**Product:** battery-powered agricultural spraying drone with six rotors (hexacopter)

**Who needs it and why**
- Contractors and growers who spray small, wet or steep fields where a tractor sinks, crushes the crop or cannot turn.
- They drive from field to field with a pickup and refill at the field edge.

**Goals**
- Carry 40 litres (40 kg) of spray liquid.
- Spray up to 12 l/min over a swath of at least 5 m.
- Hover at full load for 0.12 h (7 minutes) on 14.4 kW or less.
- See obstacles all round and give the pilot a forward view.

**Handling**
- One person packs it for transport and readies it again by hand, without tools and with nothing taken off.
- Mass with battery but no liquid: 65 kg at most, for a two-person lift.
- Ready to fly, with rotors turning: within 3.3 m by 3.3 m.
- Standing height: 0.95 m at most, so that it can be filled from the ground.
- At least 45 mm free under everything except the landing gear, for stubble.

**Must fit**
- The fleet's battery: 68.4 V, 30 Ah, 13.3 kg, 134 x 270 mm in plan and 306 mm high without its handle. It has a guide groove and a latch pocket in each side and blind-mating contacts. It is swapped by hand at every refill.

**Loads and environment**
- Landings at 2 g with a full tank.
- Outdoors in rain, dust, mud and spray drift. Fertiliser and pesticide get everywhere, and the aircraft is hosed down daily.

**Volume and cost**
- 500 a year.
- A mid-priced working machine: cost matters, but less than a lost spraying day.
- Processes and suppliers are open.

## Design

**What the load asks of each rotor**

The mass budget is 50.3 kg with the battery. My pieces add up to 55.1 kg, plus 1.8 kg of wire, so I size for 98 kg at take-off. Each rotor then carries 98 x 9.81 / 6 = 160 N in hover.

A 1,000 mm propeller should give about 155 N at 2,470 rpm for 7.3 N m. Scaled to 160 N, that is 2,510 rpm and 7.5 N m. At 3,200 rpm I expect 267 N for 12.9 N m, or 1.7 times hover. This full thrust sizes the arms.

**Six rotors that still fold**

A regular hexagon with 1,050 mm between shafts puts the nose rotor 1,050 mm from the centre. Its arm would then reach about 670 mm from the hinge to the lamp. The hinge is only 602 mm up, so the arm could not hang down.

I squeeze the hexagon lengthwise instead. The nose and tail arms are 474 mm long, 545 mm with the lamp, and fold down. The shafts stay about 1,050 mm apart, which leaves about 50 mm between blade tips.

The side arms are 762 mm long and hinged at 593 mm, so they cannot fold down. They fold along the body. With upright hinge pins, both arms on a side would lie at the same height and collide. The pins therefore lean 14 degrees: front arms rise as they fold and rear arms sink. They pass the middle of the rail 90 mm above and below its centre, in a springy double clip. The price is an order of folding: rear arms first, with the blades turned aside.

**Tank and battery between two rails**

A tank slung under a central plate would need taller legs. I let it hang between two rails, 340 mm apart inside, and lift it out upwards. The battery slides down behind it.

The liquid sits at x = 70 mm and the battery at x = -153 mm. With everything else taken as centred, emptying the tank moves the balance point from (40 x 70 - 13.3 x 153) / 97 = +8 mm to -13.3 x 153 / 57 = -36 mm. That is small against nose and tail rotors 926 mm out.

The rails are 30 x 60 mm 6061 extrusions. A cast A356 node joins them at each end, takes three arms and houses a distribution board. Milling a node from solid would start from a 161 x 400 x 88 mm block of 15 kg. Both nodes come from one gravity die, 1,000 castings a year, and differ only in drilling. The die needs draft, so the joint faces are milled true afterwards.

**Arms and their locks**

The arms are bought carbon tubes, 45 mm outside and 41 mm inside. At the sleeve's mouth the moment is 267 N x 0.672 m = 179 N m. Over a section modulus of 2,781 mm3 that is 65 MPa. Aluminium tubes of the same section would add 1.3 kg over six arms.

A turned aluminium sleeve, bonded and riveted to the tube, swings on two 12 mm stainless pins. The space between the pins is open, so cables cross close to the hinge axis.

A threaded ring could lock the arm, but it takes several turns and can be left half tight. I use a jaw drawn shut by an over-centre lever, with a spring catch on the lever. The lever needs about 3.5 N m, or 53 N at its toe 66 mm from the pin.

The leaning pin has a cost: lift tries to open the front arms. On the front left arm, lift gives 49 N m about the pin, the rotor's cant 17 and motor torque 12. Together that is 78 N m, or 1.6 kN at the jaw 48 mm out. The jaw's shoe is set to 1.8 kN. That is a thin margin, and a front arm that works loose can bring the aircraft down. Before release the shoe must press with 1.5 x 1.6 = 2.4 kN, which this lock misses. The lever would then pull with 2.4 x 40 / 74 = 1.3 kN, and the 5 mm pins, the jaw and the aluminium horn under the roller have to be worked out for that. It also takes the lever to about 53 x 2.4 / 1.8 = 71 N at its toe.

**Rotors, pumps and spray discs**

- **Rotor motor:** direct drive, with a 96 x 28 mm stator. At 22 kPa of shear in the air gap it gives 2π x 0.048² x 0.028 x 22,000 = 8.9 N m continuously, against 7.5 needed. Its peak is 16 N m, against 12.9. A gearbox would add wear and noise for torque the motor already has. Two sealed 6902 bearings carry the shaft.
- **Blades:** moulded in glass-filled nylon, 6,000 a year in two hands. Laid-up carbon would be lighter but takes handwork on every blade.
- **Pumps:** two bought units of 8 l/min, one for the front heads and one for the rear. At 3 bar the liquid takes 40 W, or 0.13 N m at 3,000 rpm, and the motor is rated at 0.25. With its rubbing impeller the pump must therefore be about 51 % efficient, which the supplier has to show. The flexible impellers must not run dry, so a float switch tells the left pump's driver when the tank runs low. That driver stops its own pump and reports it over CAN, and the flight controller has to be set to stop the right one.
- **Spray heads:** 78 mm discs hang about 385 mm below the side arms. Hydraulic nozzles would be simpler, but disc speed sets droplet size separately from flow.

**Landing gear and radar**

Each skid is one bent 25 x 1.5 mm aluminium tube. A 2 g landing puts 98 x 9.81 x 2 / 4 = 480 N on a leg whose foot is 178 mm out from its top. That is 86 N m, or 140 MPa on a 614 mm3 section, before the crossed braces help. The radar hangs where the braces meet, below the tank, so mainly the legs cross its view.

The front right and rear left legs also carry a strap each. Without it, a folded nose or tail arm would hang loose, swing on the road and hit whoever loads the aircraft. The strap is 750 mm of polypropylene webbing, sewn round the leg so that it can't get lost. It goes round the arm and back to its buckle, which takes 83 + 2 x 262 + 73 = 680 mm, and draws the arm against its buffer. For flight it is wound tightly round the leg and buckled.

**Keeping liquid out, and what 500 a year allows**

The tank is one rotomoulded HDPE piece with its threads moulded in. Blow moulding would need a dearer tool. The body's covers are injection-moulded ASA; those on the decks need feet inside, which thermoforming cannot form. Foam gaskets 3 mm thick are squeezed to 2 mm by hard stops.

Flat metal is laser-cut and rubber is die-cut, with little tooling. Arm roots, sleeves, jaws and levers are turned or milled from 6061.

**Cables and hoses**

A pair of 25 mm² leads feeds each node's board, and AWG10 pairs run on inside the arms. The front supply runs in the right rail and the delivery hoses in the left. Slit rubber bungs seal the ports. Hoses pass through the nodes without a joint near the boards.

**Assembly and service**

Nodes, rails and arm roots come first, then skids, with the straps slid onto their legs, and braces, then the boards. Arms are built on the bench, pinned in and then wired to the boards. The tank goes in from above with pumps and outlet attached; decks, covers, battery and propellers follow. Four screws from below hold each motor, but its three leads are soldered to the controller, so a swap is bench work and can cost a spraying day. Those leads need plugs, which aren't in the model yet. Two sprung bolts hold the battery, and each parks open in a notch.

**Check against the brief**

- **40 litres:** about 42 litres by estimate; to be tested by filling.
- **12 l/min:** the pumps are rated for 16 l/min together. At 3 l/min a head, though, the disc motor's rated 0.04 N m holds only about 5,000 rpm (0.05 kg/s x 0.039² x 524 rad/s), so fine droplets need less flow. To be tested. The buyer has yet to say whether full flow must also be fine; 15,000 rpm would take disc motors of 0.12 N m.
- **5 m swath:** to be tested in flight.
- **0.12 h at 14.4 kW:** this uses 1.73 of the pack's 2.05 kWh. The shafts take 11.8 kW, so motors and controllers must reach 82 %. To be tested.
- **All-round sensing and forward view:** radar and camera fitted; leg shadows to be tested.
- **Packing by hand:** packing is met, in the set order, with the nose and tail arms strapped to the legs. Readying it again is missed: the front arms need a lock that presses with 2.4 kN, and the model still has the one set to 1.8 kN.
- **65 kg:** met at about 57 kg, though over my own budget, which has to be corrected to that figure.
- **3.3 m square:** met, about 2.85 x 2.95 m.
- **0.95 m height:** met, 834 mm at the filler cap.
- **45 mm clearance:** met, 54 mm under the radar, which is the first thing a rock will hit. It still needs a guard, at most 8 mm deep to keep the 45.
- **Battery fit:** met; the cradle is 274 mm wide inside for the 270 mm pack, which has 0.5 mm of play each way on its guides, and the socket floats 1.5 mm to follow the pack.
- **2 g landing:** to be tested by drop; only the leg is worked out here, at 140 MPa against a yield of 240 for 6061-T6. The welded brackets, the rails and the tank's seats have to be worked out before the drop.
- **Rain, chemicals and hosing:** to be tested.
- **Cost:** not costed; parts, tools and assembly have to be priced for 500 a year.

design.py (build123d, millimetres) builds the pieces and their assembly, and ends with product, the parts list, where each made piece names the folder of its shop programs. Its other words: bodies: what moves as one, the first standing still; joins: how the copies of a body hold; joints: a tree, each at 0 in the pose drawn; stops: copies that meet at the end of a range; springs: their two ends; order: each copy with the way it comes from, and how far; show: about six seconds of the product at work; limbs: a latch, tab or flap that bends as part of its piece; carries: the load of its use; yearly: how many are made in a year; spec: the ratings, loads, sizes and flows of such a product; drives: what moves each axis; tools: tool points with their payload; balances: it walks, flies, swims or balances; harnesses: wires and cables with their ends, holds and runs, cut to length. Part 1 of 5:

FILE: design.py
"""Agricultural spraying hexacopter: six folding arms, a 40 litre tank and four spinning-disc heads. x forward, y left, z up."""
import math
from collections import namedtuple
from functools import cache

from build123d import *


BOTH = (1, -1)
FORE, AFT, LEFT, RIGHT, UP, DOWN = (1, 0, 0), (-1, 0, 0), (0, 1, 0), (0, -1, 0), (0, 0, 1), (0, 0, -1)
STANDING = (Align.CENTER, Align.CENTER, Align.MIN)
PITCH = {3: 0.5, 4: 0.7, 5: 0.8, 6: 1.0, 8: 1.25}  # ISO metric coarse
CLEAR = {3: 3.4, 4: 4.5, 5: 5.5, 6: 6.6}


def polar(r, angle):
    return r * math.cos(math.radians(angle)), r * math.sin(math.radians(angle))


# Frame
FRAME_Z = 593
RAIL_IN, RAIL_W, RAIL_H, RAIL_END = 170, 30, 60, 289
RAIL_WEB, RAIL_BACK, RAIL_FLANGE, RAIL_ROOF, RAIL_R, SPACER_D, SPACER_WALL, ACCESS_D = 2, 4, 3.5, 5, 5, 10, 2, 12  # the back is the inner web
RAIL_Y, RAIL_OUT, RAIL_TOP, RAIL_FOOT = RAIL_IN + RAIL_W / 2, RAIL_IN + RAIL_W, FRAME_Z + RAIL_H / 2, FRAME_Z - RAIL_H / 2
BOLT_ROW = 19
RAIL_PORT_X, RAIL_PORT_D, RAIL_BOLT_X = 264, 28, (249, 279)
RAIL_DOWEL, RAIL_DOWEL_Z = (6, 16), 20.5  # two dowels carry a joint's 130 N m at 110 MPa even with no friction
RAIL_INLET_X, RAIL_INLET_Y, RAIL_INLET_D = 68, RAIL_Y + (RAIL_BACK - RAIL_WEB) / 2, 20  # the inlets also drain the rails
NODE_REAR, NODE_FRONT, NODE_FOOT, NODE_TOP = 238, 396, 550, 636
NODE_PAD, NODE_FLOOR, NODE_DRAFT, ARM_PORT_D, PAD_CUTTER, PAD_SWEEP, PAD_FLOOR = 12, 4, 1.2, 41, 18, (33, 33, 38), 3
NODE_OUTSIDE = [(NODE_REAR, 173), (299, 173), (299, 200), (395, 178), (395, 58), (399, 46)]  # as cast
NODE_INSIDE = [(242, 80), (255, 80), (255, 88), (242, 88), (242, 158), (306, 158), (306, 182),
               (391, 162.5), (391, 150), (383, 150), (383, 142), (391, 142), (391, 58), (383, 44)]  # as cast, with ribs under deck screws
NODE_RIM = [(NODE_REAR, RAIL_IN), (299, RAIL_IN), (299, 197), (395, 175)]  # as milled
SPRUE_X, SPRUE_D = 345, 20  # the flow meter's lead passes where the sprue is drilled out
FEED_PASS, HOSE_PASS, RADAR_PASS = (282, 108), (350, 100), (NODE_REAR, 118, 577)  # holes for bungs, of the same size
DECK_T, GASKET_T, COVER_WALL, COVER_FOOT_D, CLINCH_HOLE = 1.5, 3, 2.2, 6.6, 4.2
DECK_Z, DECK_BOSS_D = NODE_TOP + GASKET_T - 1, 7.4  # bosses and feet under the screws let the foam be squeezed by a third
DECK_TOP = DECK_Z + DECK_T
COVER_Z = DECK_TOP + GASKET_T - 1
DECK_SCREWS = [(x, s * y) for x, y in ((251, 84), (252, 162.5), (301, 162.5), (387, 146), (388.5, 30)) for s in BOTH]  # the deck shuts the node to a box: 50 MPa at full thrust
BELLY_SCREWS = [(x, s * 100) for x in (247, 386) for s in BOTH]
SHELL_NICHES = [(x, s * y, bearing) for x, y, bearing in ((256, 112, 180), (382, 122, 0)) for s in BOTH]  # screws, and the way their niches open
SHELL_SCREWS = [niche[:2] for niche in SHELL_NICHES]
NOSE_RIM, NOSE_BLEND, SHELL_RIM = [(232, 201), (354, 201), (414, 164), (430, 10)], 16, 647
NOSE_NICHES = [(x, s * y, s * bearing) for x, y, bearing in ((254, 196, 90), (322, 196, 90), (412, 132, 6), (420, 56, 6)) for s in BOTH]
NOSE_SCREWS = [niche[:2] for niche in NOSE_NICHES]
TAIL_RIM = [(226, 195), (372, 195), (411, 160)]
TAIL_SCREWS = [(x, s * y) for x, y in ((231, 85), (245, 190), (360, 190), (406, 70)) for s in BOTH]
RTK_X, RTK_Y, RTK_SEAT, RTK_TOP = 352, 150, 741, 798
CAMERA_X, CAMERA_FACE, CAMERA_W, CAMERA_H, CAMERA_SCREWS, CAMERA_LEAD = 381, 25, 38, 39, [(-8, 13), (-8, -13)], -8
NAME_PLATE = (92, 84, 36, 0.8)  # x, length, height, thickness
BELLY_DRAINS = [(300, s * 124) for s in BOTH]
TANK_PAD = (55, 240, 20)  # x, length, width

# Skins: facets as (a point, bearing, elevation), each mirrored to the right side
NOSE_SKIN = [((232, 0, 640), 180, 10), ((300, 201, 640), 90, 14), ((354, 201, 640), 58, 16), ((431, 0, 640), 6, 12),
             ((255, 0, 723), 0, 86), ((360, 0, 714), 0, 60), ((300, 112, 720), 90, 68), ((402, 124, 682), 50, 52), ((0, 0, 600), 0, -90)]
TAIL_SKIN = [((237, 0, 640), 180, 3), ((300, 184, 640), 90, 4), ((368, 184, 640), 42, 5), ((400, 0, 640), 0, 8),
             ((300, 0, 702), 0, 90), ((300, 181, 684), 90, 58), ((392, 0, 680), 0, 56), ((0, 0, 600), 0, -90)]
BELLY_WALLS = [((254, 0, 550), 180, -3), ((254, 158, 550), 140, -8), ((379, 0, 550), 0, -4), ((0, 0, 590), 0, 90)]
BELLY_SKIN = [*BELLY_WALLS, ((300, 181, 550), 82, -3), ((300, 188, 518), 84, -30), ((377, 0, 505), 0, -24), ((300, 0, 463), 0, -90)]
BELLY_LEDGE = [((258, 0, 550), 180, -3), ((258, 158, 550), 140, -8), ((376, 0, 550), 0, -4), ((300, 190, 550), 82, -3), ((0, 0, 590), 0, 90), ((0, 0, 521), 0, -90)]
# The nose shell: a brow round the deck, a hull round the node, and the belly under it
SHELL_CHIN = ((411, 0, 550), 3, -27)
SHELL_HULL = [SHELL_CHIN, ((435, 0, 628), 3, -17), ((435.5, 0, 640), 6, -2), ((357, 204.5, 640), 58, -1), ((357, 203, 544), 58, -28), ((300, 206, 640), 90, -1),
              ((300, 205, 550), 86, -28), ((265, 0, 550), 180, -17), ((0, 0, 700), 0, 90), ((0, 0, 518), 0, -90)]
SHELL_BELLY = [SHELL_CHIN, ((435, 0, 620), 3, -17), ((300, 178, 518), 84, -20), ((260, 180, 550), 125, -14), ((246, 0, 550), 180, -3),
               ((355, 203, 640), 58, -1), ((0, 0, 566), 0, 90), ((0, 0, 468), 0, -90)]
SHELL_BLEND, SHELL_GAP, KEEL = 14, 1.5, (156, 478)  # gap round the arm roots; keel channel: width, z
RELIEF = 0.8  # how far panels and bands stand out of a skin
NOSE_PANELS = [[(346, 9), (440, 9), (440, -9), (346, -9)], *([(x, s * y) for x, y in corners][::s] for s in BOTH for corners in (
    [(366, 118), (398, 110), (406, 15), (366, 15)], [(262, 104), (347, 104), (347, 36), (262, 36)]))]  # centre strip, front panels, grille frames
NOSE_WINDOW = ((386, 181, 640), 58, 7, 5, 14)  # ribbed corner windows: middle, bearing, ribs, pitch, height
TAIL_HUMP = [((280, 0, 700), 180, 0), ((367, 0, 702), 0, 40), ((0, 54, 702), 90, 30), ((0, 0, 709), 0, 90), ((0, 0, 680), 0, -90)]

# Tank
TANK_WALL, TANK_BLEND, TANK_EDGE, TANK_HALF, TANK_FRONT, TANK_SEAT, TANK_STEP, TANK_SUMP = 3, 12, 6, 165, 218, 626, 300, 245
TANK_HEAD = [((226, 0, 680), 0, 0), ((226, 114, 680), 24, 0), ((0, 193, 680), 90, 0), ((-78, 0, 680), 180, 0), ((0, 0, 772), 0, 90),
             ((133, 0, 766), 0, 70), ((0, 193, 716), 90, 58), ((-78, 0, 748), 180, 65), ((0, 0, TANK_SEAT), 0, -90)]
TANK_BAND = [((230, 0, 680), 0, 0), ((0, 43, 680), 90, 0), ((-81, 0, 680), 180, 0), ((0, 0, 778), 0, 90),
             ((135, 0, 772), 0, 70), ((-81, 0, 753), 180, 65), ((0, 0, 645), 0, -90)]
TANK_WELL = [((TANK_FRONT, 0, 500), 0, 0), ((TANK_FRONT, 112, 500), 49, 0), ((0, TANK_HALF, 500), 90, 0), ((-20, 0, 500), 180, 0), ((0, 0, 700), 0, 90),
             ((0, TANK_HALF, 357), 90, -42), ((TANK_FRONT, 112, 345), 49, -25), ((TANK_FRONT, 0, 292), 0, -38), ((38, 0, TANK_STEP), 180, -42), ((0, 0, TANK_SUMP), 0, -90)]
TANK_BACK = [((-58, 0, 500), 180, 0), ((-58, 138, 500), 125, 0), ((0, TANK_HALF, 500), 90, 0), ((48, TANK_HALF, TANK_STEP), 20, -13),
             ((0, 0, 690), 0, 90), ((0, 0, TANK_STEP), 0, -90), ((130, 0, 500), 0, 0)]
TANK_HAUNCHES = [[*(((x, y, z), bearing, elevation) for (x, y, _), bearing, _ in TANK_WELL[:3] + TANK_BACK[:2]),
                  ((222 + more, 0, 680), 0, 0), ((222 + more, 114, 680), 24, 0), ((0, 186 + more, 680), 90, 0), ((-72 - more, 0, 680), 180, 0), ((0, 0, 694 + more), 0, 90), ((0, 0, 580 + more), 0, -90)]
                 for z, elevation, more in ((620, -30, 0), (623, -60, 1))]  # they round the corner under the head
# Sunk panels: middle, bearing and elevation of the face, then width, height, depth and the slope of the sides.
# Those in the right side are less deep than the 8.4 mm by which the tank's width shrinks in the mould; the shoulder's runs out at both ends.
TANK_PANELS = [((68, -TANK_HALF, 447), -90, 0, 102, 96, 7, 50), ((85, -TANK_HALF, 560), -90, 0, 94, 54, 4, 40),
               ((76, 148, 744), 90, 58, 400, 62, 4, 30), ((-58, 0, 460), 180, 0, 110, 240, 6, 40)]
TANK_GROOVE = [((TANK_FRONT - 13, 0, 500), 180, 0), ((TANK_FRONT, 27, 500), 145, 0), ((TANK_FRONT, 0, 596), 180, 35), ((300, 0, 500), 0, 0), ((0, 0, 150), 0, -90)]
TANK_RECESS = [((TANK_FRONT - 17, 0, 300), 180, 0), ((TANK_FRONT, 100, 300), 115, 0), ((TANK_FRONT, 0, 390), 180, 32), ((300, 0, 300), 0, 0), ((0, 0, 150), 0, -90)]
TANK_RECESS_Y = -138
FILLER = Pos(22, -112, 762) * Rot(15, 0, 0)
FILLER_D, FILLER_H, FILLER_BORE, CAP_D, CAP_H = 100, 56, 84, 120, 30
FILLER_MOUTH = FILLER * Pos(0, 0, FILLER_H)
FILLER_BOSS = [(-50, 78), (26, 62)]  # along the neck, radius
OUTLET_X, OUTLET_D, OUTLET_Z, OUTLET_BORE = 132, 56, 215, 40
OUTLET_MOUTH = Pos(OUTLET_X, 0, OUTLET_Z) * Rot(180, 0, 0)
SEAL_T, SEAL_SQUEEZE, CAP_WALL, VENT_D, BULKHEAD_D, BULKHEAD_L, OUTLET_CAP_H = 2, 0.3, 2.6, 12, 21, 18, 27
NECK_PITCH, NECK_TURNS, NECK_THREAD, THREAD_RIDGE = 6, 1.5, 17.5, (2.2, 4, 1.4)  # the thread starts 17.5 under the mouth; ridge: height, root, crest
THREAD_PLAY, FLANK_PLAY, CAP_LUGS, CAP_SPIGOT = 0.5, 0.1, (4, 44), (80, 5)  # lugs: number, angle; spigot for the seal: diameter, height
OUTLET_CAP_D, OUTLET_CAP_HOLE, OUTLET_PLATE_T = 74, 42, 1.5
FILLER_PACKING, OUTLET_PACKING = SEAL_T - SEAL_SQUEEZE, SEAL_T - SEAL_SQUEEZE + OUTLET_PLATE_T
TANK_SCREW_X, INSERT_D, INSERT_FLANGE, INSERT_DEPTH = (24, 145), 9, 2, 9  # 3 mm of room to each rail, twice what the moulding strays
TANK_PIN_L, TANK_GROMMET_D = 10, 9  # the tank rests on its pads; shoulder screws that slide in grommets keep it there
CLIP_X, CLIP_Z, CLIP_BORE, CLIP_T, CLIP_REACH = (84, 0), 384, 13, 1.5, -17
PUMP_X, PUMP_Y, PUMP_Z, PUMP_PLATE_T = -9, 88, 260, 4
PUMP_PLATE_Z = TANK_STEP - INSERT_FLANGE - PUMP_PLATE_T
PUMP_PLATE_SCREWS = [(PUMP_X + a * 27, s * 108) for a in BOTH for s in BOTH]
PUMP_SCREWS = [(a * 39, s * 45) for a in BOTH for s in BOTH]
PUMP_FOOT, PUMP_COVER_RIM, PUMP_COVER_WALL = 225, 298, 2
PUMP_SKIN = [((-59, 0, PUMP_COVER_RIM), 180, -1.5), ((40, 0, PUMP_COVER_RIM), 0, -1.5), ((0, 166, PUMP_COVER_RIM), 90, -1.5), ((-59, 147, PUMP_COVER_RIM), 135, -1.5),
             ((-58, 0, 272), 180, -28), ((39, 0, 244), 0, -42), ((0, 164, 232), 90, -45), ((0, 0, PUMP_FOOT - PUMP_COVER_WALL), 0, -90), ((0, 0, 330), 0, 90)]
# Notches for the sump, the suction hoses, the float's lead, the delivery hoses and the plugs: x, y, lowest z
PUMP_NOTCHES = [((30, 60), (-120, 120), 290), ((8, 60), (-48, 48), 215), ((25, 60), (85, 111), 248), ((-80, -40), (-52, 52), 268), *(((-80, -34), (s * 92, s * 124), 245) for s in BOTH)]
PUMP_VENTS = [s * (58 + 12 * k) for k in range(6) for s in BOTH]  # slots in the floor cool and drain the motors

# Battery bay
BATTERY_X, BATTERY_L, BATTERY_HALF, BATTERY_FOOT, BATTERY_TOP, BATTERY_SEAMS = -153, 134, 135, 394, 700, (408, 644)
CRADLE_T, CRADLE_IN, CRADLE_R, CRADLE_X, STRAP_W = 3, 137, 4, (-194, -86), 26
STRAP_Z, CRADLE_WINDOW = (406, 520), (64, 96, 62)  # window: length, width, y
CRADLE_SCREW_X, GUIDE_X, GUIDE_Z = (100, 180), -140, (540, 580)
GUIDE_W, GUIDE_T, GUIDE_ENDS, GUIDE_TAPER, GUIDE_BEVEL = 20, 8, (528, 614), (5, 25), 60  # the top leads the pack in from 5 mm off
LATCH_D, LATCH_Z, LATCH_Y, LATCH_THROW, LATCH_BEVEL, LATCH_PARK = 10, 8, (130, 168), 7, 5.5, 36  # the bolt: z over the cradle, y of its ends
LATCH_BLOCK, LATCH_FLOOR, LATCH_HANDLE_Y, LATCH_SCREWS = (38, (140, 192), 16), 186, 156, [(a * 13, RAIL_Y) for a in BOTH]
LATCH_SLOT, LATCH_NOTCH, LATCH_SPRING = 5, 11, (8, 0.8, 24)  # spring: outside, wire, free length; 8 N shut, 18 N drawn back
SOCKET_X, SOCKET_TOP, SOCKET_EAR, SOCKET_BODY, SOCKET_WINDOW, NOTCH_X, NOTCH_HALF = 266, 664, 44, (48, 72), (38, 50), 300, 60
SOCKET_FLOAT, SOCKET_EAR_T, POST_D, POST_H = 1.5, 5, 5, 6.7  # the socket floats on two posts and follows the pack's pins

# Landing gear
LEG_D, LEG_WALL, SKID_R = 25, 1.5, 70
BRACKET_T, BRACKET_BACK, BRACKET_FLOOR, BRACKET_W, BRACKET_H, BRACKET_IN, BRACKET_BOLTS = 4, 3, 8, 38, 58, 158, (-10, 10)
BRACKET_GAP = RAIL_W + 0.5  # room for the coat and for what both extrusions stray; the bolts draw the back cheek in
LEG_TOP, LEG_KNEE = Vector(218, 179, RAIL_FOOT - BRACKET_FLOOR), Vector(377, 260, LEG_D / 2)
LEG_WAY = (LEG_KNEE - LEG_TOP).normalized()
LEG_SOCKET_D, LEG_SOCKET_BORE, LEG_SOCKET_L, LEG_GAP, LEG_BOLT = 32, 25.2, 56, 6, 38
ARM_STRAP, ARM_STRAP_AT = (46, LEG_D - 0.04, 25), 283  # wound up tight: outside, bore, width; then its place down the leg, clear of a folded rear arm's drop tube
BRACE_Z, BRACE_D, BRACE_START, BRACE_GAP, BRACE_BOLT, HUB_BOLT = 170, 16, 20, 18, 42, 36
BRACE_END = LEG_TOP + LEG_WAY * ((BRACE_Z - LEG_TOP.Z) / LEG_WAY.Z)
BRACE_REACH = math.hypot(BRACE_END.X, BRACE_END.Y)
TEE_WALL, SPLIT = 3.2, 0.25
RADAR_D, RADAR_H = 100, 104
HOLDER_W, HOLDER_T, HOLDER_R, HOLDER_WALL = 20, 5, 23.4, 7
HOLDER_THROAT, HOLDER_MOUTH, HOLDER_GRADE = (18, 15), (38, 27.5), "72 Shore D"  # out from the ring's centre, and half the opening

# Arm hinge: x along the arm, z along the pivot, the arm folds toward +y
TUBE_D, TUBE_BORE, TUBE_START = 45, 41, 30
SLEEVE_R, SLEEVE_FLAT, SLEEVE_TAIL, SLEEVE_STEP, SLEEVE_END, SLEEVE_BORE, SLEEVE_LIP, SLEEVE_NOTCH = 26.95, 25.9, -14, 66, 90, 37, 49, 26
ROOT_BACK, ROOT_SEAT, ROOT_HALF, ROOT_FLAT, ROOT_CHEEK, ROOT_LIP = -46, 27, 34, 30, 21, 12
FLANGE_R, FLANGE_END, BARREL_R, BARREL_START = 40, -28, 35.5, -17
ROOT_BOLTS = [(y, s * z) for y, z in ((-24, 24), (11, 32)) for s in BOTH]
WEDGE_BOLTS = [(s * y, z) for y, z in ((32, 6), (20, -27)) for s in BOTH]
WEDGE_W, WEDGE_H, WEDGE_R, WEDGE_SEAT = 70, 82, 14, 8
COLLAR_X, COLLAR_W, COLLAR_R, COLLAR_BEVEL, TONGUE_W = 48, 28, 46, 2, 12
RING_R, RING_GAP, COLLAR_END, RELIEF_R = 33.5, 0.5, -3, 20  # jaw and lever lie on the ring, flush with the collar; a finger passes between its end and the lever
PIN_CIRCLE, JAW_ANGLE, LEVER_ANGLE, ROLLER_ANGLE = 40, -82, 60, 120
RELIEF_END, JAW_ROOM = ROLLER_ANGLE + 10, (8, 7)  # the room behind the jaw: length, corner radius
JAW_PIN, LEVER_PIN, ROLLER_PIN = (polar(PIN_CIRCLE, a) for a in (JAW_ANGLE, LEVER_ANGLE, ROLLER_ANGLE))
PIN_D, PIN_PRESS, ROLLER_D, EAR_R, SLEEVE_FIT = 5, 0.02, 12, COLLAR_R - PIN_CIRCLE, TUBE_D + 0.3
ROLLER_BUSH, RIVET_X, RIVET_HOLE = (7, PIN_D, 10), 75, 4.1  # bush: outside, bore, length
ROOT_DOWELS, WEDGE_DOWELS, DOWEL_D, DOWEL_L = [(-15, s * 30) for s in BOTH], [(0, s * 28) for s in BOTH], 4, 12
DOWEL_PLAY = 0.1  # in the outer piece of each joint, which slips over the dowels
BUFFER_W, BUFFER_H, BUFFER_FLOOR, BUFFER_T, BUFFER_GRADE = 54, 20, 9.5, 12, "90 Shore A"  # the floor is what lies under the saddle
PIVOT_D, PIVOT_L, PIVOT_FLANGE, PIVOT_HEAD, BUSH_D, BUSH_FLAT = 12, 14, 26, 2, 14, 22
PIVOT_SCREWS = [(a * 10, 0) for a in BOTH]
SHOE_BACK, SHOE_W, SHOE_TRAVEL, SHOE_SCREWS = 31, 24, 1, [(8, 7), (-8, -7)]  # set to press with 1.8 kN; full thrust pushes a front arm out with 1.6
RAMP_R, RAMP_RISE = 24, 1
RAMP_CENTRE = (ROLLER_PIN[0] + math.sqrt((RAMP_R + ROLLER_D / 2) ** 2 - RAMP_RISE ** 2), ROLLER_PIN[1] + RAMP_RISE)
LEVER_SHIFT = 0.3  # room for a wave washer in the forks of lever and jaw
JAW_SQUEEZE = 0.06  # degrees by which the jaw springs as the roller passes centre
JAW_OPEN, JAW_STOP, LEVER_UP, LEVER_OPEN, LEVER_TOE = 108, 145, (90, 130), 160, 10.5  # up: on side arms, on end arms
JAW_BORE, JAW_BACK, JAW_FLOOR, JAW_SHOULDER, LEVER_SLOT, LEVER_FLOOR = 30, 43, 19, 28, 12.8, -30
CATCH_Y, CATCH_Z, CATCH_W, CATCH_T, CATCH_SCREWS = -41.5, (-26.5, 19.5), 16, 0.5, [(s * 4.5, 15.5) for s in BOTH]
CATCH_ROOT, CATCH_LIFT, STUD_SEAT, STUD_Z = 12, 8, -40, -8.5

# Arms
SIDE_PIVOT, SIDE_BEARING, SIDE_LENGTH, SIDE_TILT, SIDE_FOLD, CANT, RAKE = (361, 230), 77, 762, 14, 97, 5, 10
END_PIVOT, END_RISE, END_LENGTH, END_FOLD = 468, 7, 474, 111
END_HANG = 104  # where an unlocked nose or tail arm hangs by its weight
ROD_AT = 421
RUBBER_PRESS = 0.6  # on the diameter, twice what a die-cut rim strays
BUNG_T, BUNG_AT, BUNG_OFFSET, COAX_ASIDE = 4, 80, 10, 11  # the bundle lies outside the pivot, so that folding keeps its length

# Motor unit: origin where the motor's axis meets the arm's, x outboard
CLAMP_R, SADDLE_Z, PINCH_Z, EAR_HALF, EAR_FOOT, SLIT = 25.5, 27, -32, 8, -37, 3
MOTOR_CLAMP_L, EAR_END, ESC_CLAMP_X, LEAD_HOLE = 72, 16, -152, 24
ESC_CLAMP_R, ESC_CLAMP_ENDS, ESC_CLAMP_LEANS, ESC_CLAMP_WALL = 30, (-184, -127), (10, 6), 2.5
ESC_EAR_L, ESC_EAR_HALF, ESC_EAR_FOOT, ESC_PINCH_Z = 28, 5.5, -40, -35
MOTOR_PINCH, ESC_PINCH, INDEX_X, PLATE_T = (-26, 8), (ESC_CLAMP_X - 8, ESC_CLAMP_X + 8), (-24, 0, 24), 3
PLATE_TOP = SADDLE_Z + PLATE_T
MOTOR_SCREWS = [(a * 19, s * 31) for a in BOTH for s in BOTH]
PLATE_HALF, ESC_RIM, ESC_TOP, ESC_WALL = 30.5, 19, 48, 1.8
ESC_SKIN = [((0, 33.5, PLATE_TOP), 90, 3), ((0, 33, 38), 90, 40), ((-187, 0, PLATE_TOP), 180, 3), ((-186, 0, 40), 180, 40),
            ((-55, 0, PLATE_TOP), 0, 5), ((-56, 0, 43), 0, 68), ((0, 0, ESC_TOP), 0, 90), ((0, 0, 0), 0, -90)]
ESC_CROWN = [((0, 0, 57), 0, 90), ((0, 22, ESC_TOP), 90, 25), ((-176, 0, ESC_TOP), 180, 30), ((-76, 0, ESC_TOP), 0, 40)]  # over fins and capacitors
ESC_HUMP, ESC_FINS = -146, (7, 6, 2.2)  # x of the hump's end; fins: number, pitch, root
ESC_SCREWS = [(x, s * 26.5) for x in (-169, -139, -76) for s in BOTH]
ESC_FACE, ESC_L, ESC_H, ESC_EARS, ESC_PAD_X, LEAD_OUT_X = -72, 104, 15, [(-106, s * 23.5) for s in BOTH], -109, -42
BASE_D, BASE_TOP, BASE_FLAT, STATOR_SEAT = 86, 37, -31, 36
BASE_VENTS = [(0, 33), (0, -33), (31, 11), (31, -11)]
STATOR_D, STATOR_Z, SLOTS, POLES, AIR_GAP = 96, (44, 72), 36, 42, 0.5
SLOT_REACH, TOOTH_W, SLOT_MOUTH = (33.5, 45.5), 3.4, 2  # parallel teeth; the mouths part their tips and let the wire in
MOTOR_RATED, MOTOR_PEAK, MOTOR_RPM = 8.9, 16, 3200
SHAFT_D, BEARING_D, BEARING_W, BEARING_Z, SHAFT_HEAD, BEARING_SPRING = 15, 28, 7, (38, 65), 18, 1.4  # 6902 bearings
BELL_D, RING_BORE, RING_Z, BELL_TOP, BELL_VENTS = 108, 103, (43, 80), 86, (6, 37, 24, 30)  # vents: number, radius, size, first angle
HUB_FOOT, HUB_T, HUB_D, HUB_END_R, HUB_PLATE_T, BLADE_PIVOT, BLADE_ROOT = 3, 10, 40, 13, 4, 40, 9
BLADE_WASHER, BLADE_SPRING = (26, 12.2, 1), 1.1  # the disc spring, 1.6 high when free, presses with 540 N: 0.4 N m of friction
BLADE_GAP = BLADE_ROOT + 3 * BLADE_WASHER[2] + BLADE_SPRING
HUB_H = HUB_T + BLADE_GAP
HUB_SCREWS = [(a * 10.5, s * 10.5) for a in BOTH for s in BOTH]
PROP_D, BLADE_EYE_R, BLADE_SLEEVE, BLADE_FOLD = 1000, 18.5, (12, 8.1, BLADE_GAP), (112, 116)  # sleeve: outside, bore, length
BLADE_EYE_T, BLADE_BOSS_R = 5.9, 10  # the root is solid: 28 MPa in hover and 38 at full thrust
# Blade stations: from the pivot, leading edge, trailing edge, thickness, pitch angle. A pair lifts about 155 N at 2,470 rpm (7.3 N m) and 267 N at 3,200 (12.9 N m).
BLADE = [(6, 16.5, -16.5, 5.4, 0), (24, 17, -19, 5.8, 0), (60, 24, -36, 5.4, 15), (100, 29, -50, 4.8, 20), (160, 28, -47, 4.5, 17),
         (260, 24, -38, 4, 12), (360, 18, -29, 3.3, 9.5), (430, 12, -20, 2.6, 7.5), (PROP_D / 2 - BLADE_PIVOT, 2, -11, 1.8, 7)]
TUBE_PAST, LENS_R, LENS_SEAT, LENS_L, LENS_LAP, BOARD_T = 50, 24.7, 24.6, 21, 10, 1.6

# Spray boom: origin on the arm's axis, z up
FRONT_BOOM, REAR_BOOM, BOOM_CLAMP_L, BOOM_FOOT_HALF = -70, -104, 44, 15
BOOM_PINCH, BOOM_SLIT = (-17.5, 17.5), 2  # one slit and pair of screws for the arm, another for the drop tube
ARM_PINCH_Z, BOOM_EAR, DROP_PINCH_Z, DROP_SLIT_TOP = -26, (24, -31), -38, -28  # ear: y, z of its corner
POD_ENDS, POD_BAND = {FRONT_BOOM: (-194, 25), REAR_BOOM: (-175, 46)}, (-158, -142)
POD_R, POD_AXIS, POD_FLARE, POD_RIM, POD_FOOT, POD_WALL = 28, -23, 9, -13, -52, 2
POD_SCREWS = [(17.5, 10), (-17.5, -10)]
DROP_D, DROP_Z, DROP_BUNG_Z = 25, (-29, -250), -228
HEAD_TOP, HOUSING_Z, HEAD_D, HEAD_FLANGE = -228, (-273, -320), 58, 3
HEAD_SCREWS = [polar(25.5, a) for a in (0, 120, 240)]
CAN_D, CAN_FOOT, SPRAY_MOTOR_D, SPRAY_MOTOR_L, SPRAY_SCREW_Y = 39, -368, 35, 48, 12.5
FEED_X, FEED_D, FEED_Z = -23, 6, (-307, -380)
FEED_BORE, BARB_L, BARB_DEPTH, FERRULE_L, HEAD_DRAINS = 4, 3.5, 0.45, 12, [(0, s * 21.7) for s in BOTH]
DISC_D, DISC_HUB, DISC_Z = 78, -371, -388

# Distribution board, in its node
BOARD_X, BOARD_L, BOARD_W, STANDOFF_H = 291, 76, 150, 8
BOARD_Z = NODE_FOOT + NODE_FLOOR + STANDOFF_H
BOARD_SCREWS = [(a * 33, s * 30) for a in BOTH for s in BOTH]
BOARD_TERMINALS, TERMINAL_TOP, BOARD_ROW_X, BOARD_PITCH = (14, 26), 12, -19, 14
ARM_TERMINALS = {1: (("J3", 12, 62), ("J19", 28, 62)), -1: (("J4", 12, -62), ("J20", 28, -62)), 0: (("J5", 29, 11), ("J21", 29, -11))}  # by side: plus (M4), minus (M5)
TERMINAL_PINS, ARM_TERMINAL_TOP, METER_GLAND = (5, 2.54, 1.45), 8.5, (8, 6)
METER_X, METER_H, METER_SCREWS = 322, 52, [(340, 18), (340, -18)]
METER_PORTS, METER_REACH, METER_Z, METER_SOCKET = [(28, 1, 8), (28, -1, 8), (-24, 1, 10), (-24, -1, 10)], 32, NODE_FOOT - 40, 16  # x, side, hose
PUMP_HEAD, PUMP_REACH, MANIFOLD_REACH = -56, 38, 30
PUMP_BORE, PUMP_WIDTH, PUMP_CAM = 40, 16, (2, 40)  # the cam bends the vanes from outlet to inlet: its height and angle
IMPELLER_HUB, VANES, VANE_T, VANE_PRESS = 24, 6, 4, 0.2  # rubber, moulded on the stainless shaft; the vanes wipe the bore
GROMMET_X, GROMMET_D = 368, 20
MODULES = {"Flight controller": (292, 0, 68, 50, 18), "Positioning receiver": (286, 100, 56, 44, 16), "Radio": (288, -102, 60, 56, 24), "Power module": (345, 80, 56, 50, 20),
           "Avionics supply": (357, 50, 44, 32, 16)}  # x, y, length, width, height
MODULE_EAR = 5

Arm = namedtuple("Arm", "name base hinge lock tip boom length fold sense")


def arm(name, pivot, bearing, rise, roll, cant, length, fold, sense, boom=None, rake=0):
    """The frames of one arm. The lock is turned over where that brings its lever to the top."""
    base = Pos(pivot) * Rot(0, 0, bearing) * Rot(0, -rise, 0)
    hinge = base * Rot(roll, 0, 0)
    lock = hinge * Pos(COLLAR_X, 0, 0) * Rot(0, 180 if roll > 90 else 0, 0)
    return Arm(name, base, hinge, lock, base * Pos(length, 0, 0) * Rot(cant, 0, 0), boom and base * Pos(length + boom, 0, 0) * Rot(rake, 0, 0), length, fold, sense)


PX, PY = SIDE_PIVOT
END_Z = FRAME_Z + (END_PIVOT - NODE_FRONT) * math.tan(math.radians(END_RISE))
ARMS = [arm("front left", (PX, PY, FRAME_Z), SIDE_BEARING, 0, SIDE_TILT, -CANT, SIDE_LENGTH, SIDE_FOLD, -1, FRONT_BOOM, RAKE),
        arm("front right", (PX, -PY, FRAME_Z), -SIDE_BEARING, 0, 180 - SIDE_TILT, CANT, SIDE_LENGTH, SIDE_FOLD, -1, FRONT_BOOM, -RAKE),
        arm("rear right", (-PX, -PY, FRAME_Z), SIDE_BEARING - 180, 0, -SIDE_TILT, -CANT, SIDE_LENGTH, SIDE_FOLD, 1, REAR_BOOM),
        arm("rear left", (-PX, PY, FRAME_Z), 180 - SIDE_BEARING, 0, 180 + SIDE_TILT, CANT, SIDE_LENGTH, SIDE_FOLD, 1, REAR_BOOM),
        arm("nose", (END_PIVOT, 0, END_Z), 0, END_RISE, -90, 0, END_LENGTH, END_FOLD, 1),
        arm("tail", (-END_PIVOT, 0, END_Z), 180, END_RISE, -90, 0, END_LENGTH, END_FOLD, -1)]
SIDE_ARMS, END_ARMS = ARMS[:4], ARMS[4:]
ENDS = [Location(), Rot(0, 0, 180)]
CORNERS = [(1, 1), (-1, 1), (-1, -1), (1, -1)]

Bore = namedtuple("Bore", "at along d depth kind", defaults=["drill"])  # kind: drill, ream or tap (all through), stopped (with the drill's point) or blind (tapped)


def point(frame, x=0, y=0, z=0):
    return (frame * Pos(x, y, z)).position


def heading(frame, way):
    return point(frame, *way) - frame.position


def corner(v, a, s):
    return Vector(a * v.X, s * v.Y, v.Z)


def both_sides(half):
    return [*half, *[(x, -y) for x, y in reversed(half)]]


def leg_frame(a, s):
    """At a leg's top: z up the leg, y level."""
    way = corner(LEG_WAY, a, s)
    return Plane(corner(LEG_TOP, a, s), x_dir=way.cross(Vector(UP)).cross(way), z_dir=-way).location


def tee_frame(a, s):
    """Where a brace meets its leg: x along the brace toward the radar, z across both tubes."""
    inward = -Vector(a * BRACE_END.X, s * BRACE_END.Y, 0)
    return Plane(corner(BRACE_END, a, s), x_dir=inward, z_dir=corner(LEG_WAY, a, s).cross(inward)).location


def across(frame, d, outside, way=UP):
    """A hole right through a tube that lies at the frame's origin."""
    return Bore(frame.position + heading(frame, way) * outside / 2, -heading(frame, way), d, outside)


PADS = [ARMS[0].base * Pos(ROOT_BACK, 0, 0), ARMS[1].base * Pos(ROOT_BACK, 0, 0), Pos(NODE_FRONT, 0, FRAME_Z)]
WEDGE_L = (END_PIVOT - NODE_FRONT) / math.cos(math.radians(END_RISE)) + ROOT_BACK
WEDGE_PAD = (END_ARMS[0].hinge * Pos(ROOT_BACK, 0, 0)).inverse() * PADS[2]
SPOKES = [Pos(0, 0, BRACE_Z) * Rot(0, 0, math.degrees(math.atan2(s * BRACE_END.Y, a * BRACE_END.X))) for a, s in CORNERS]
LEGS, TEES = [leg_frame(*c) for c in CORNERS], [tee_frame(*c) for c in CORNERS]
TEE_LEG = heading(TEES[0].inverse(), LEG_WAY)
TEE_SEATS = (LEG_D / 2 + TEE_WALL + 1, BRACE_D / 2 + TEE_WALL + 1)
# Cutter paths that face the node's pads, outside and inside: from, to, lowest z
NODE_PASSES = [(point(p, PAD_CUTTER / 2, 64), point(p, PAD_CUTTER / 2, -64), NODE_FOOT - 0.5) for p in PADS]
NODE_PASSES += [(Vector(NODE_REAR - 14, s * (RAIL_IN + PAD_CUTTER / 2)), Vector(RAIL_END + 0.5, s * (RAIL_IN + PAD_CUTTER / 2)), NODE_FOOT - 0.5) for s in BOTH]
NODE_PASSES += [(*(point(p, -NODE_PAD - PAD_CUTTER / 2, s * sweep) for s in BOTH[::-1]), NODE_FOOT + PAD_FLOOR) for p, sweep in zip(PADS, PAD_SWEEP)]
TANK_INSERTS = [Plane((x, s * TANK_HALF, FRAME_Z - BOLT_ROW), z_dir=(0, s, 0)).location for s in BOTH for x in TANK_SCREW_X]
TANK_INSERTS += [Plane((x, y, TANK_STEP), z_dir=DOWN).location for x, y in PUMP_PLATE_SCREWS]
CLIPS = [Plane((x, TANK_HALF + INSERT_FLANGE, CLIP_Z), x_dir=FORE, z_dir=LEFT).location for x in CLIP_X]
TANK_INSERTS += [clip * Pos(0, 0, -INSERT_FLANGE) for clip in CLIPS]


def down(spots, z, d, depth, kind="drill"):
    return [Bore((x, y, z), DOWN, d, depth, kind) for x, y in spots]


def pinch(xs, z, half, slit=SLIT):
    """An M4 screw across a clamp's slit: clear on one side, tapped on the other."""
    return [b for x in xs for b in (Bore((x, half, z), RIGHT, CLEAR[4], half), Bore((x, -half, z), LEFT, 4, half - slit / 2, "tap"))]


def index_holes(xs):
    """M3 screws whose tips enter holes in the arm tube."""
    return [Bore((x, s * CLAMP_R, 0), (0, -s, 0), 3, 3.2, "tap") for x in xs for s in BOTH]


def dowel_holes(frame, spots, way, play=0):
    """Blind holes in a joint's face, which lies at the frame's x = 0; the dowels locate and clock the joint."""
    return [Bore(point(frame, 0, y, z), heading(frame, way), DOWEL_D + play, DOWEL_L / 2 + 0.2, "stopped") for y, z in spots]


def module_screws(*names):
    return [(x + a * (length / 2 + MODULE_EAR), y) for x, y, length, _, _ in map(MODULES.get, names) for a in BOTH]


def rail_holes(x, outer, inner, rows=BOTH, kind="drill"):
    """Holes in line through both webs, at x and -x."""
    return [b for a in BOTH[:1 + bool(x)] for z in rows for b in (Bore((a * x, RAIL_OUT, FRAME_Z + z * BOLT_ROW), RIGHT, outer, 2 * RAIL_WEB),
                                                                 Bore((a * x, RAIL_IN, FRAME_Z + z * BOLT_ROW), LEFT, inner, RAIL_BACK, kind))]


def node_holes(k):
    """Both nodes are one casting; each is drilled for its own roots only."""
    backs = [ENDS[k] * a.hinge * Pos(ROOT_BACK, 0, 0) for a in SIDE_ARMS[2 * k:2 * k + 2]]
    floor = [(BELLY_SCREWS if k else SHELL_SCREWS, 4, "tap"), ([(BOARD_X + x, y) for x, y in BOARD_SCREWS], 3, "tap"), (METER_SCREWS, CLEAR[4], "drill"),
             ([(FEED_PASS[0], BOTH[k] * FEED_PASS[1]), *both_sides([HOSE_PASS])], SPRUE_D, "drill")]
    if not k:
        floor += [([(CAMERA_X + x, y) for x, y in CAMERA_SCREWS], CLEAR[3], "drill"), ([(CAMERA_X + CAMERA_LEAD, 0)], 8, "drill")]
    return [*[Bore((x, s * RAIL_IN, FRAME_Z + z * BOLT_ROW), (0, -s, 0), 6, NODE_PAD + 2, "tap") for s in BOTH for x in RAIL_BOLT_X for z in BOTH],
            *[Bore((RAIL_PORT_X, s * RAIL_IN, FRAME_Z + z * RAIL_DOWEL_Z), (0, -s, 0), RAIL_DOWEL[0] - PIN_PRESS, NODE_PAD + 2, "ream") for s in BOTH for z in BOTH],
            *[Bore((RAIL_PORT_X, s * RAIL_IN, FRAME_Z), (0, -s, 0), RAIL_PORT_D, NODE_PAD + 2) for s in BOTH],
            *[Bore(p.position, heading(p, AFT), ARM_PORT_D, NODE_PAD) for p in PADS],
            *[b for face, bolts, pins in (*((back, ROOT_BOLTS, ROOT_DOWELS) for back in backs), (PADS[2], WEDGE_BOLTS, WEDGE_DOWELS))
              for b in [Bore(point(face, 0, y, z), heading(face, AFT), CLEAR[6], NODE_PAD) for y, z in bolts] + dowel_holes(face, pins, AFT)],
            *down(DECK_SCREWS, DECK_Z, 4, 10, "blind"), *[Bore(RADAR_PASS, FORE, SPRUE_D, 6)] * (not k),
            *[Bore((x, y, NODE_FOOT), UP, d, NODE_FLOOR, kind) for spots, d, kind in floor for x, y in spots],
            Bore((SPRUE_X, 0, NODE_FOOT - 6), UP, SPRUE_D, NODE_FLOOR + 6)]


NOSE_MODULES = ("Flight controller", "Positioning receiver", "Radio", "Avionics supply")
SOCKET_SCREWS = [(SOCKET_X, s * SOCKET_EAR) for s in BOTH]
FLOOR_TOP = NODE_FOOT + NODE_FLOOR
SHELL_SPRUE = Bore((METER_X, 0, SHELL_BELLY[-1][0][2] - 1), UP, 8, 14)  # drilled out, it leaves a drain under the flow meter
HOLES = {
    "Frame node": node_holes(0), "Rear frame node": node_holes(1),
    "Rail": [*[b for x in RAIL_BOLT_X for b in rail_holes(x, ACCESS_D, CLEAR[6])], *[b for x in TANK_SCREW_X for b in rail_holes(x, ACCESS_D, TANK_GROMMET_D, [-1])],
             *[b for x in BRACKET_BOLTS for b in rail_holes(LEG_TOP.X + x, SPACER_D + 0.2, CLEAR[5])], *rail_holes(0, SPACER_D + 0.2, 4, kind="tap"),
             *[Bore((a * RAIL_PORT_X, RAIL_IN, FRAME_Z), LEFT, RAIL_PORT_D, RAIL_BACK) for a in BOTH],
             *[Bore((a * RAIL_PORT_X, RAIL_IN, FRAME_Z + z * RAIL_DOWEL_Z), LEFT, RAIL_DOWEL[0] + DOWEL_PLAY, RAIL_BACK) for a in BOTH for z in BOTH],
             *[Bore((a * RAIL_INLET_X, RAIL_INLET_Y, RAIL_FOOT), UP, RAIL_INLET_D, RAIL_FLANGE) for a in BOTH],
             *down([(a * x, RAIL_Y) for a in BOTH for x in CRADLE_SCREW_X], RAIL_TOP, 4, RAIL_ROOF, "tap"),
             *down([(a * GUIDE_X + x, y) for a in BOTH for x, y in LATCH_SCREWS], RAIL_TOP, 4, RAIL_ROOF, "tap")],
    "Nose deck": down(NOSE_SCREWS + module_screws(*NOSE_MODULES), DECK_T, CLINCH_HOLE, DECK_T),
    "Tail deck": down(TAIL_SCREWS + module_screws("Power module") + SOCKET_SCREWS, DECK_T, CLINCH_HOLE, DECK_T),
    "Nose cover": down(NOSE_SCREWS, COVER_Z + COVER_WALL, CLEAR[3] + 0.4, COVER_WALL + GASKET_T) + down([(RTK_X, s * RTK_Y) for s in BOTH], RTK_SEAT, 10.4, COVER_WALL),
    "Tail cover": down(TAIL_SCREWS, COVER_Z + COVER_WALL, CLEAR[3] + 0.4, COVER_WALL + GASKET_T),
    "Nose shell": [SHELL_SPRUE] + down(SHELL_SCREWS, NODE_FOOT, CLEAR[4] + 0.5, COVER_WALL) + down(BELLY_DRAINS, SHELL_BELLY[-1][0][2] + COVER_WALL, 6, COVER_WALL),
    "Belly cover": down(BELLY_SCREWS, NODE_FOOT, CLEAR[4] + 0.5, COVER_WALL) + down(BELLY_DRAINS, BELLY_SKIN[-1][0][2] + COVER_WALL, 6, COVER_WALL),
    "Tank": [Bore(OUTLET_MOUTH.position, UP, OUTLET_BORE, TANK_WALL + 1), Bore(FILLER_MOUTH.position, heading(FILLER, DOWN), FILLER_BORE, TANK_WALL + 1),
             *[Bore(p.position, heading(p, DOWN), INSERT_D, TANK_WALL) for p in TANK_INSERTS]],
    "Pump plate": down([(x, s * PUMP_Y + y) for s in BOTH for x, y in PUMP_SCREWS], PUMP_PLATE_T, 4, PUMP_PLATE_T, "tap"),
    "Battery guide": [Bore((0, 0, z), RIGHT, 3, 8, "tap") for z in GUIDE_Z],
    "Battery latch": [Bore((0, LATCH_HANDLE_Y, LATCH_D / 2), DOWN, 4, LATCH_D, "tap")],
    "Latch housing": [Bore((0, LATCH_BLOCK[1][0], LATCH_Z), LEFT, LATCH_D + 0.1, LATCH_FLOOR - LATCH_BLOCK[1][0]), *down(LATCH_SCREWS, LATCH_BLOCK[2], CLEAR[4], LATCH_BLOCK[2])],
    "Leg bracket": [Bore((x, BRACKET_T, RAIL_H / 2 + s * BOLT_ROW), RIGHT, CLEAR[5], BRACKET_T + BRACKET_GAP + BRACKET_BACK) for x in BRACKET_BOLTS for s in BOTH],
    "Leg socket": [across(Pos(0, 0, -LEG_BOLT), CLEAR[5], LEG_SOCKET_D, LEFT)],
    "Skid": [b for k in (0, 1) for b in (across(LEGS[k] * Pos(0, 0, -LEG_BOLT), CLEAR[5], LEG_D + 1, LEFT), across(TEES[k], CLEAR[4], LEG_D + 1))],
    "Brace": [across(Pos(HUB_BOLT, 0, 0), CLEAR[4], BRACE_D + 1), across(SPOKES[0].inverse() * TEES[0] * Pos(BRACE_BOLT, 0, 0), CLEAR[4], BRACE_D + 1)],
    "Arm root": [*[Bore((ROOT_BACK, y, z), FORE, 6, 15, "blind") for y, z in ROOT_BOLTS],
                 *[Bore((x, y, s * ROOT_HALF), (0, 0, -s), 3, ROOT_HALF - ROOT_SEAT, "tap") for x, y in PIVOT_SCREWS for s in BOTH],
                 Bore((COLLAR_X + TONGUE_W / 2, *JAW_PIN), AFT, PIN_D + 0.1, TONGUE_W),
                 *dowel_holes(Pos(ROOT_BACK, 0, 0), ROOT_DOWELS, FORE, DOWEL_PLAY), Bore((COLLAR_X, STUD_SEAT, STUD_Z), LEFT, 4, 7.5, "blind")],
    "Root wedge": [Bore(point(WEDGE_PAD, 0, y, z), heading(WEDGE_PAD, FORE), 6, 15, "blind") for y, z in WEDGE_BOLTS]
                  + dowel_holes(WEDGE_PAD, WEDGE_DOWELS, FORE, DOWEL_PLAY) + dowel_holes(Location(), ROOT_DOWELS, AFT),
    "Clamp jaw": [Bore((COLLAR_W / 2, *JAW_PIN), AFT, PIN_D - PIN_PRESS, COLLAR_W, "ream"), Bore((TONGUE_W / 2, *LEVER_PIN), AFT, PIN_D + 0.1, TONGUE_W),
                  Bore((0, JAW_BACK, 0), RIGHT, 8, JAW_BACK - SHOE_BACK - SHOE_TRAVEL, "tap"), *[Bore((x, JAW_BACK, z), RIGHT, CLEAR[3], JAW_BACK - SHOE_BACK) for x, z in SHOE_SCREWS]],
    "Jaw shoe": [Bore((x, SHOE_BACK, z), RIGHT, 3, 5.5, "tap") for x, z in SHOE_SCREWS],
    "Arm sleeve": [Bore((0, 0, SLEEVE_FLAT), DOWN, BUSH_D, 2 * SLEEVE_FLAT, "ream"), across(Pos(RIVET_X, 0, 0), RIVET_HOLE, SLEEVE_LIP)],
    "Pivot pin": down(PIVOT_SCREWS, PIVOT_HEAD, CLEAR[3], PIVOT_HEAD),
    "Motor clamp": [*down(MOTOR_SCREWS, SADDLE_Z, CLEAR[5], 4), *pinch(MOTOR_PINCH, PINCH_Z, EAR_HALF), *index_holes(INDEX_X)],
    "Controller clamp": [*down(ESC_SCREWS[:4], SADDLE_Z, 3, 9, "blind"), *[Bore((x, ESC_EAR_HALF + 1, ESC_PINCH_Z), RIGHT, CLEAR[4], 2 * ESC_EAR_HALF + 2) for x in ESC_PINCH]],
    "Lamp lens": [Bore((0, s * (LENS_R + 0.5), -LENS_LAP / 2), (0, -s, 0), CLEAR[3], 4) for s in BOTH],
    "Motor plate": down(ESC_SCREWS[4:] + ESC_EARS, PLATE_T, 3, PLATE_T, "tap"),
    "Motor base": down(MOTOR_SCREWS, BASE_TOP, 5, BASE_TOP - PLATE_TOP, "tap"),
    "Motor bell": down(HUB_SCREWS, BELL_TOP, 4, 12, "tap"),
    "Arm holder": [Bore((0, s * BOLT_ROW, 0), FORE, CLEAR[4], HOLDER_T) for s in BOTH],
    "Lock lever": [Bore((COLLAR_W / 2, *at), AFT, PIN_D - PIN_PRESS, COLLAR_W, "ream") for at in (LEVER_PIN, ROLLER_PIN)]
                  + [Bore((x, CATCH_Y, z), LEFT, 3, 12.5, "tap") for x, z in CATCH_SCREWS],
    "Motor shaft": [Bore((0, 0, BEARING_Z[0] + 0.3), UP, 6, 14, "blind")],
    "Hub plate": down([(a * BLADE_PIVOT, 0) for a in BOTH], HUB_PLATE_T, BLADE_SLEEVE[1], HUB_PLATE_T),
    "Motor can": [*down(HEAD_SCREWS, HOUSING_Z[1], CLEAR[3], HEAD_FLANGE), *down([(FEED_X, 0)], HOUSING_Z[1], FEED_D + 0.1, HEAD_FLANGE),
                  *down(HEAD_DRAINS, HOUSING_Z[1], 3, HEAD_FLANGE),
                  *[Bore((0, s * SPRAY_SCREW_Y, CAN_FOOT), UP, CLEAR[3], HEAD_FLANGE) for s in BOTH]],
    "Boom clamp": [Bore((0, 0, POD_FOOT + POD_WALL), UP, 21, 38), Bore((0, 0, POD_FOOT + POD_WALL), UP, DROP_D, DROP_Z[0] - POD_FOOT - POD_WALL, "stopped"),
                   *[b for x in BOOM_PINCH for b in (Bore((x, -BOOM_FOOT_HALF, ARM_PINCH_Z), LEFT, CLEAR[4], 2 * BOOM_FOOT_HALF),
                                                     Bore((x, BOOM_EAR[0], ARM_PINCH_Z), RIGHT, 4, BOOM_EAR[0] - BOOM_FOOT_HALF - BOOM_SLIT, "tap"))],
                   *index_holes([0]), *pinch(BOOM_PINCH, DROP_PINCH_Z, BOOM_FOOT_HALF, BOOM_SLIT), *[Bore((x, y, POD_FOOT + POD_WALL), UP, 3, 7, "blind") for x, y in POD_SCREWS]],
    "Head housing": [Bore((x, y, z), way, 3, 8, "blind") for z, way in zip(HOUSING_Z, (DOWN, UP)) for x, y in HEAD_SCREWS],
}
HOLES["Opposite arm root"] = [b._replace(at=(x, y, -z), along=(u, v, -w)) for b in HOLES["Arm root"] for (x, y, z), (u, v, w) in [(b.at, b.along)]]

UNIT_HOLES = {
    "Spray motor": [Bore((0, s * SPRAY_SCREW_Y, CAN_FOOT + HEAD_FLANGE), UP, 3, 7, "blind") for s in BOTH],
    "Arm tube": [Bore((TUBE_PAST - LENS_LAP / 2, s * TUBE_D / 2, 0), (0, -s, 0), 3, 2.2, "tap") for s in BOTH],
    "Pump": [Bore((0, s * PUMP_SCREWS[0][1], PUMP_FOOT - PUMP_Z), UP, 4, 8, "blind") for s in BOTH],
    "Camera": down(CAMERA_SCREWS, 0, 3, 8, "blind"),
    "Radar": down([tuple(point(p, HUB_BOLT))[:2] for p in SPOKES], 0, 4, 9, "blind"),
    "Flow meter": down([(x - METER_X, y) for x, y in METER_SCREWS], 0, 4, 7, "blind"),
}


def pump_port(a):
    """Start and direction: the inlet rises into the head, and the outlet leaves at its top, so that air goes up the hose."""
    return (Vector(0, 0, 0), Vector(1, 0, -0.8).normalized()) if a > 0 else (Vector(0, 0, 16), Vector(-1, 0, 0.12).normalized())


def manifold_port(s):
    return Vector(-1, 0.5 * s, 0).normalized()


def drill(bores):
    """Cuts the listed holes in the part that is being built. A blind thread has its tap drill and point under it."""
    for b in bores:
        with Locations(Plane(Vector(b.at), z_dir=Vector(b.along))):
            Cylinder(b.d / 2, b.depth, align=STANDING, mode=Mode.SUBTRACT)
            if b.kind == "stopped":
                with Locations((0, 0, b.depth)):
                    Cone(b.d / 2, 0, 0.3 * b.d, align=STANDING, mode=Mode.SUBTRACT)
            if b.kind == "blind":
                core, floor = (b.d - PITCH[b.d]) / 2, b.depth + 3 * PITCH[b.d]
                Cylinder(core, floor, align=STANDING, mode=Mode.SUBTRACT)
                with Locations((0, 0, floor)):
                    Cone(core, 0, 0.6 * core, align=STANDING, mode=Mode.SUBTRACT)


def outline(corners, r=0, plane=Plane.XY):
    """A sketch through the corners, rounded by r."""
    turn = sum(a[0] * b[1] - a[1] * b[0] for a, b in zip(corners, [*corners[1:], corners[0]]))
    with BuildSketch(plane) as sketch:
        Polygon(*corners[::1 if turn > 0 else -1], align=None)
        if r:
            fillet(sketch.vertices(), r)
    return sketch.sketch


def turn(profile, mode=Mode.ADD):
    """Revolves (radius, z) corners about z."""
    revolve(outline(profile, plane=Plane.XZ), Axis.Z, mode=mode)


def block(xs, ys, zs, r=0, taper=0, mode=Mode.ADD):
    """A block between limits, with upright edges rounded by r; it narrows from the first z to the second."""
    base = outline([(xs[0], ys[0]), (xs[1], ys[0]), (xs[1], ys[1]), (xs[0], ys[1])], r, Plane.XY.offset(zs[0]))
    if taper:
        d = abs(zs[1] - zs[0]) * math.tan(math.radians(taper))
        (x0, x1), (y0, y1) = sorted(xs), sorted(ys)
        loft([base, outline([(x0 + d, y0 + d), (x1 - d, y0 + d), (x1 - d, y1 - d), (x0 + d, y1 - d)], r and max(r - d, 0.2), Plane.XY.offset(zs[1]))], ruled=True, mode=mode)
    else:
        extrude(base, zs[1] - zs[0], dir=UP, mode=mode)


def rod(at, along, d, length, d_end=None, mode=Mode.ADD):
    with Locations(Plane(Vector(at), z_dir=Vector(along))):
        if d_end:
            Cone(d / 2, d_end / 2, length, align=STANDING, mode=mode)
        else:
            Cylinder(d / 2, length, align=STANDING, mode=mode)


def span(middle, size):
    return middle - size / 2, middle + size / 2


def skin(facets, blend, inset=0):
    """A faceted body, the same on both sides, with every edge blended; inset gives the room inside a wall."""
    with BuildPart() as body:
        Box(2000, 2000, 2000)
        for (x, y, z), bearing, elevation in facets:
            for s in BOTH if bearing % 180 else (1,):
                normal = heading(Rot(0, 0, s * bearing) * Rot(0, -elevation, 0), FORE)
                split(bisect_by=Plane(Vector(x, s * y, z) - normal * blend, z_dir=normal), keep=Keep.BOTTOM)
        offset(amount=blend - inset, kind=Kind.ARC)
    return body.part


def merge(body, shape, radius, mode=Mode.ADD):
    """Adds a shape to the body that is being built, or takes it out, and blends the creases that this makes."""
    add(shape, mode=mode)
    fresh, sides = set(body.edges(Select.LAST)), {}
    for face in body.faces():
        for edge in face.edges():
            if edge in fresh:
                sides.setdefault(edge, []).append(face.normal_at(edge @ 0.5))
    fillet([edge for edge, normals in sides.items() if normals[0].dot(normals[-1]) < 0.998], radius)


def trough(r, axis_z, flare, top, ends, leans, blend, inset):
    """A body along x with a round bottom and flaring sides. Its ends lean in from their places at the top, which it passes."""
    r, a, high = r - inset, math.radians(flare), top + 3
    side = [(r * math.cos(a), axis_z - r * math.sin(a)), (r / math.cos(a) + (high - axis_z) * math.tan(a), high)]
    with BuildPart() as body:
        with BuildSketch(Plane.YZ.offset(ends[0] - 10)):
            with BuildLine():
                Polyline(*side, *[(-y, z) for y, z in reversed(side)])
                ThreePointArc((-side[0][0], side[0][1]), (0, axis_z - r), side[0])
            make_face()
        extrude(amount=ends[1] - ends[0] + 20, dir=FORE)
        for x, lean, bearing in zip(ends, leans, (180, 0)):
            normal = heading(Rot(0, 0, bearing) * Rot(0, lean, 0), FORE)
            split(bisect_by=Plane(Vector(x, 0, top) - normal * inset, z_dir=normal), keep=Keep.BOTTOM)
        fillet([edge for face in body.faces() if abs(face.normal_at().X) > 0.5 for edge in face.edges().sort_by(Axis.Z)[:-1]], blend - inset)
    return body.part


def scallop(at, bearing, r, depth, taper, reach=30):
    """Takes a niche for a screw out of the part that is being built: it opens toward the bearing, and widens over its depth from the seat."""
    way, wider = heading(Rot(0, 0, bearing), FORE), abs(depth) * math.tan(math.radians(taper))
    rims = []
    for z, radius in ((0, r), (depth, r + wider)):
        with BuildSketch(Plane(Vector(at) + way * reach / 2 + (0, 0, z), x_dir=way, z_dir=UP), mode=Mode.PRIVATE) as rim:
            SlotCenterToCenter(reach, 2 * radius)
        rims.append(rim.sketch)
    loft(rims, ruled=True, mode=Mode.SUBTRACT)


@cache
def ring(d, bore, length):
    with BuildPart() as part:
        turn([(bore / 2, 0), (d / 2, 0), (d / 2, length), (bore / 2, length)])
    return part.part


# Frame


def drafted(corners, r, z_from, z_to, angle):
    """Top and bottom sketches of a wall that leans inward from z_from."""
    lean, moved = abs(z_to - z_from) * math.tan(math.radians(angle)), []
    for before, here, after in zip([corners[-1], *corners], corners, [*corners[1:], corners[0]]):
        a, b = ((Vector(q) - Vector(p)).normalized().cross(Vector(UP)) for p, q in ((before, here), (here, after)))
        moved.append(tuple(Vector(here) + (a + b) * lean / (1 + a.dot(b)))[:2])
    return [outline(corners, r, Plane.XY.offset(z_from)), outline(moved, r, Plane.XY.offset(z_to))]


@cache
def node_room():
    with BuildPart() as room:
        loft(drafted(both_sides(NODE_INSIDE), 3, NODE_TOP, FLOOR_TOP + 2, NODE_DRAFT) + drafted(both_sides(NODE_INSIDE), 3, NODE_TOP, FLOOR_TOP, 2.5)[1:], ruled=True)
    return room.part


@cache
def node_casting():
    with BuildPart() as casting:
        loft(drafted(both_sides(NODE_OUTSIDE), 5, NODE_TOP, NODE_FOOT, NODE_DRAFT), ruled=True)
        add(node_room(), mode=Mode.SUBTRACT)
        for x, y in DECK_SCREWS:
            rod((x, y, NODE_TOP), UP, DECK_BOSS_D, DECK_Z + 1.2 - NODE_TOP, DECK_BOSS_D - 0.4)
    return casting.part


def frame_node(name):
    with BuildPart() as node:
        add(node_casting())
        split(bisect_by=Plane.XY.offset(DECK_Z), keep=Keep.BOTTOM)
        for start, end, z in NODE_PASSES:
            with BuildSketch(Plane.XY.offset(z)):
                SlotCenterPoint(tuple((start + end) / 2)[:2], (end.X, end.Y), PAD_CUTTER)
            extrude(amount=NODE_TOP - z, mode=Mode.SUBTRACT)
        drill(HOLES[name])
    return node.part


@cache
def make_frame_node():
    return frame_node("Frame node")


@cache
def make_rear_frame_node():
    return frame_node("Rear frame node")


@cache
def make_node_gasket():
    with BuildPart() as strip:
        with BuildSketch():
            add(outline(both_sides(NODE_RIM), 4))
            offset(outline(both_sides(NODE_RIM)), -6, kind=Kind.ARC, mode=Mode.SUBTRACT)
            with Locations(*DECK_SCREWS):
                Circle(DECK_BOSS_D / 2 + 0.1, mode=Mode.SUBTRACT)
        extrude(amount=GASKET_T)
    return strip.part


def rail_hollow(more=0):
    with BuildSketch() as hollow:
        with Locations((RAIL_Y + (RAIL_BACK - RAIL_WEB) / 2, FRAME_Z + (RAIL_FLANGE - RAIL_ROOF) / 2)):
            RectangleRounded(RAIL_W - RAIL_BACK - RAIL_WEB + more, RAIL_H - RAIL_FLANGE - RAIL_ROOF + more, 1.5)
    return hollow.sketch


@cache
def make_rail_cap():
    with BuildPart() as cap:
        extrude(Pos(-RAIL_Y, -FRAME_Z) * rail_hollow(RUBBER_PRESS), BUNG_T)
    return cap.part


def rail_section():
    with BuildSketch() as section:
        with Locations((RAIL_Y, FRAME_Z)):
            RectangleRounded(RAIL_W, RAIL_H, RAIL_R)
        add(rail_hollow(), mode=Mode.SUBTRACT)
    return section.sketch
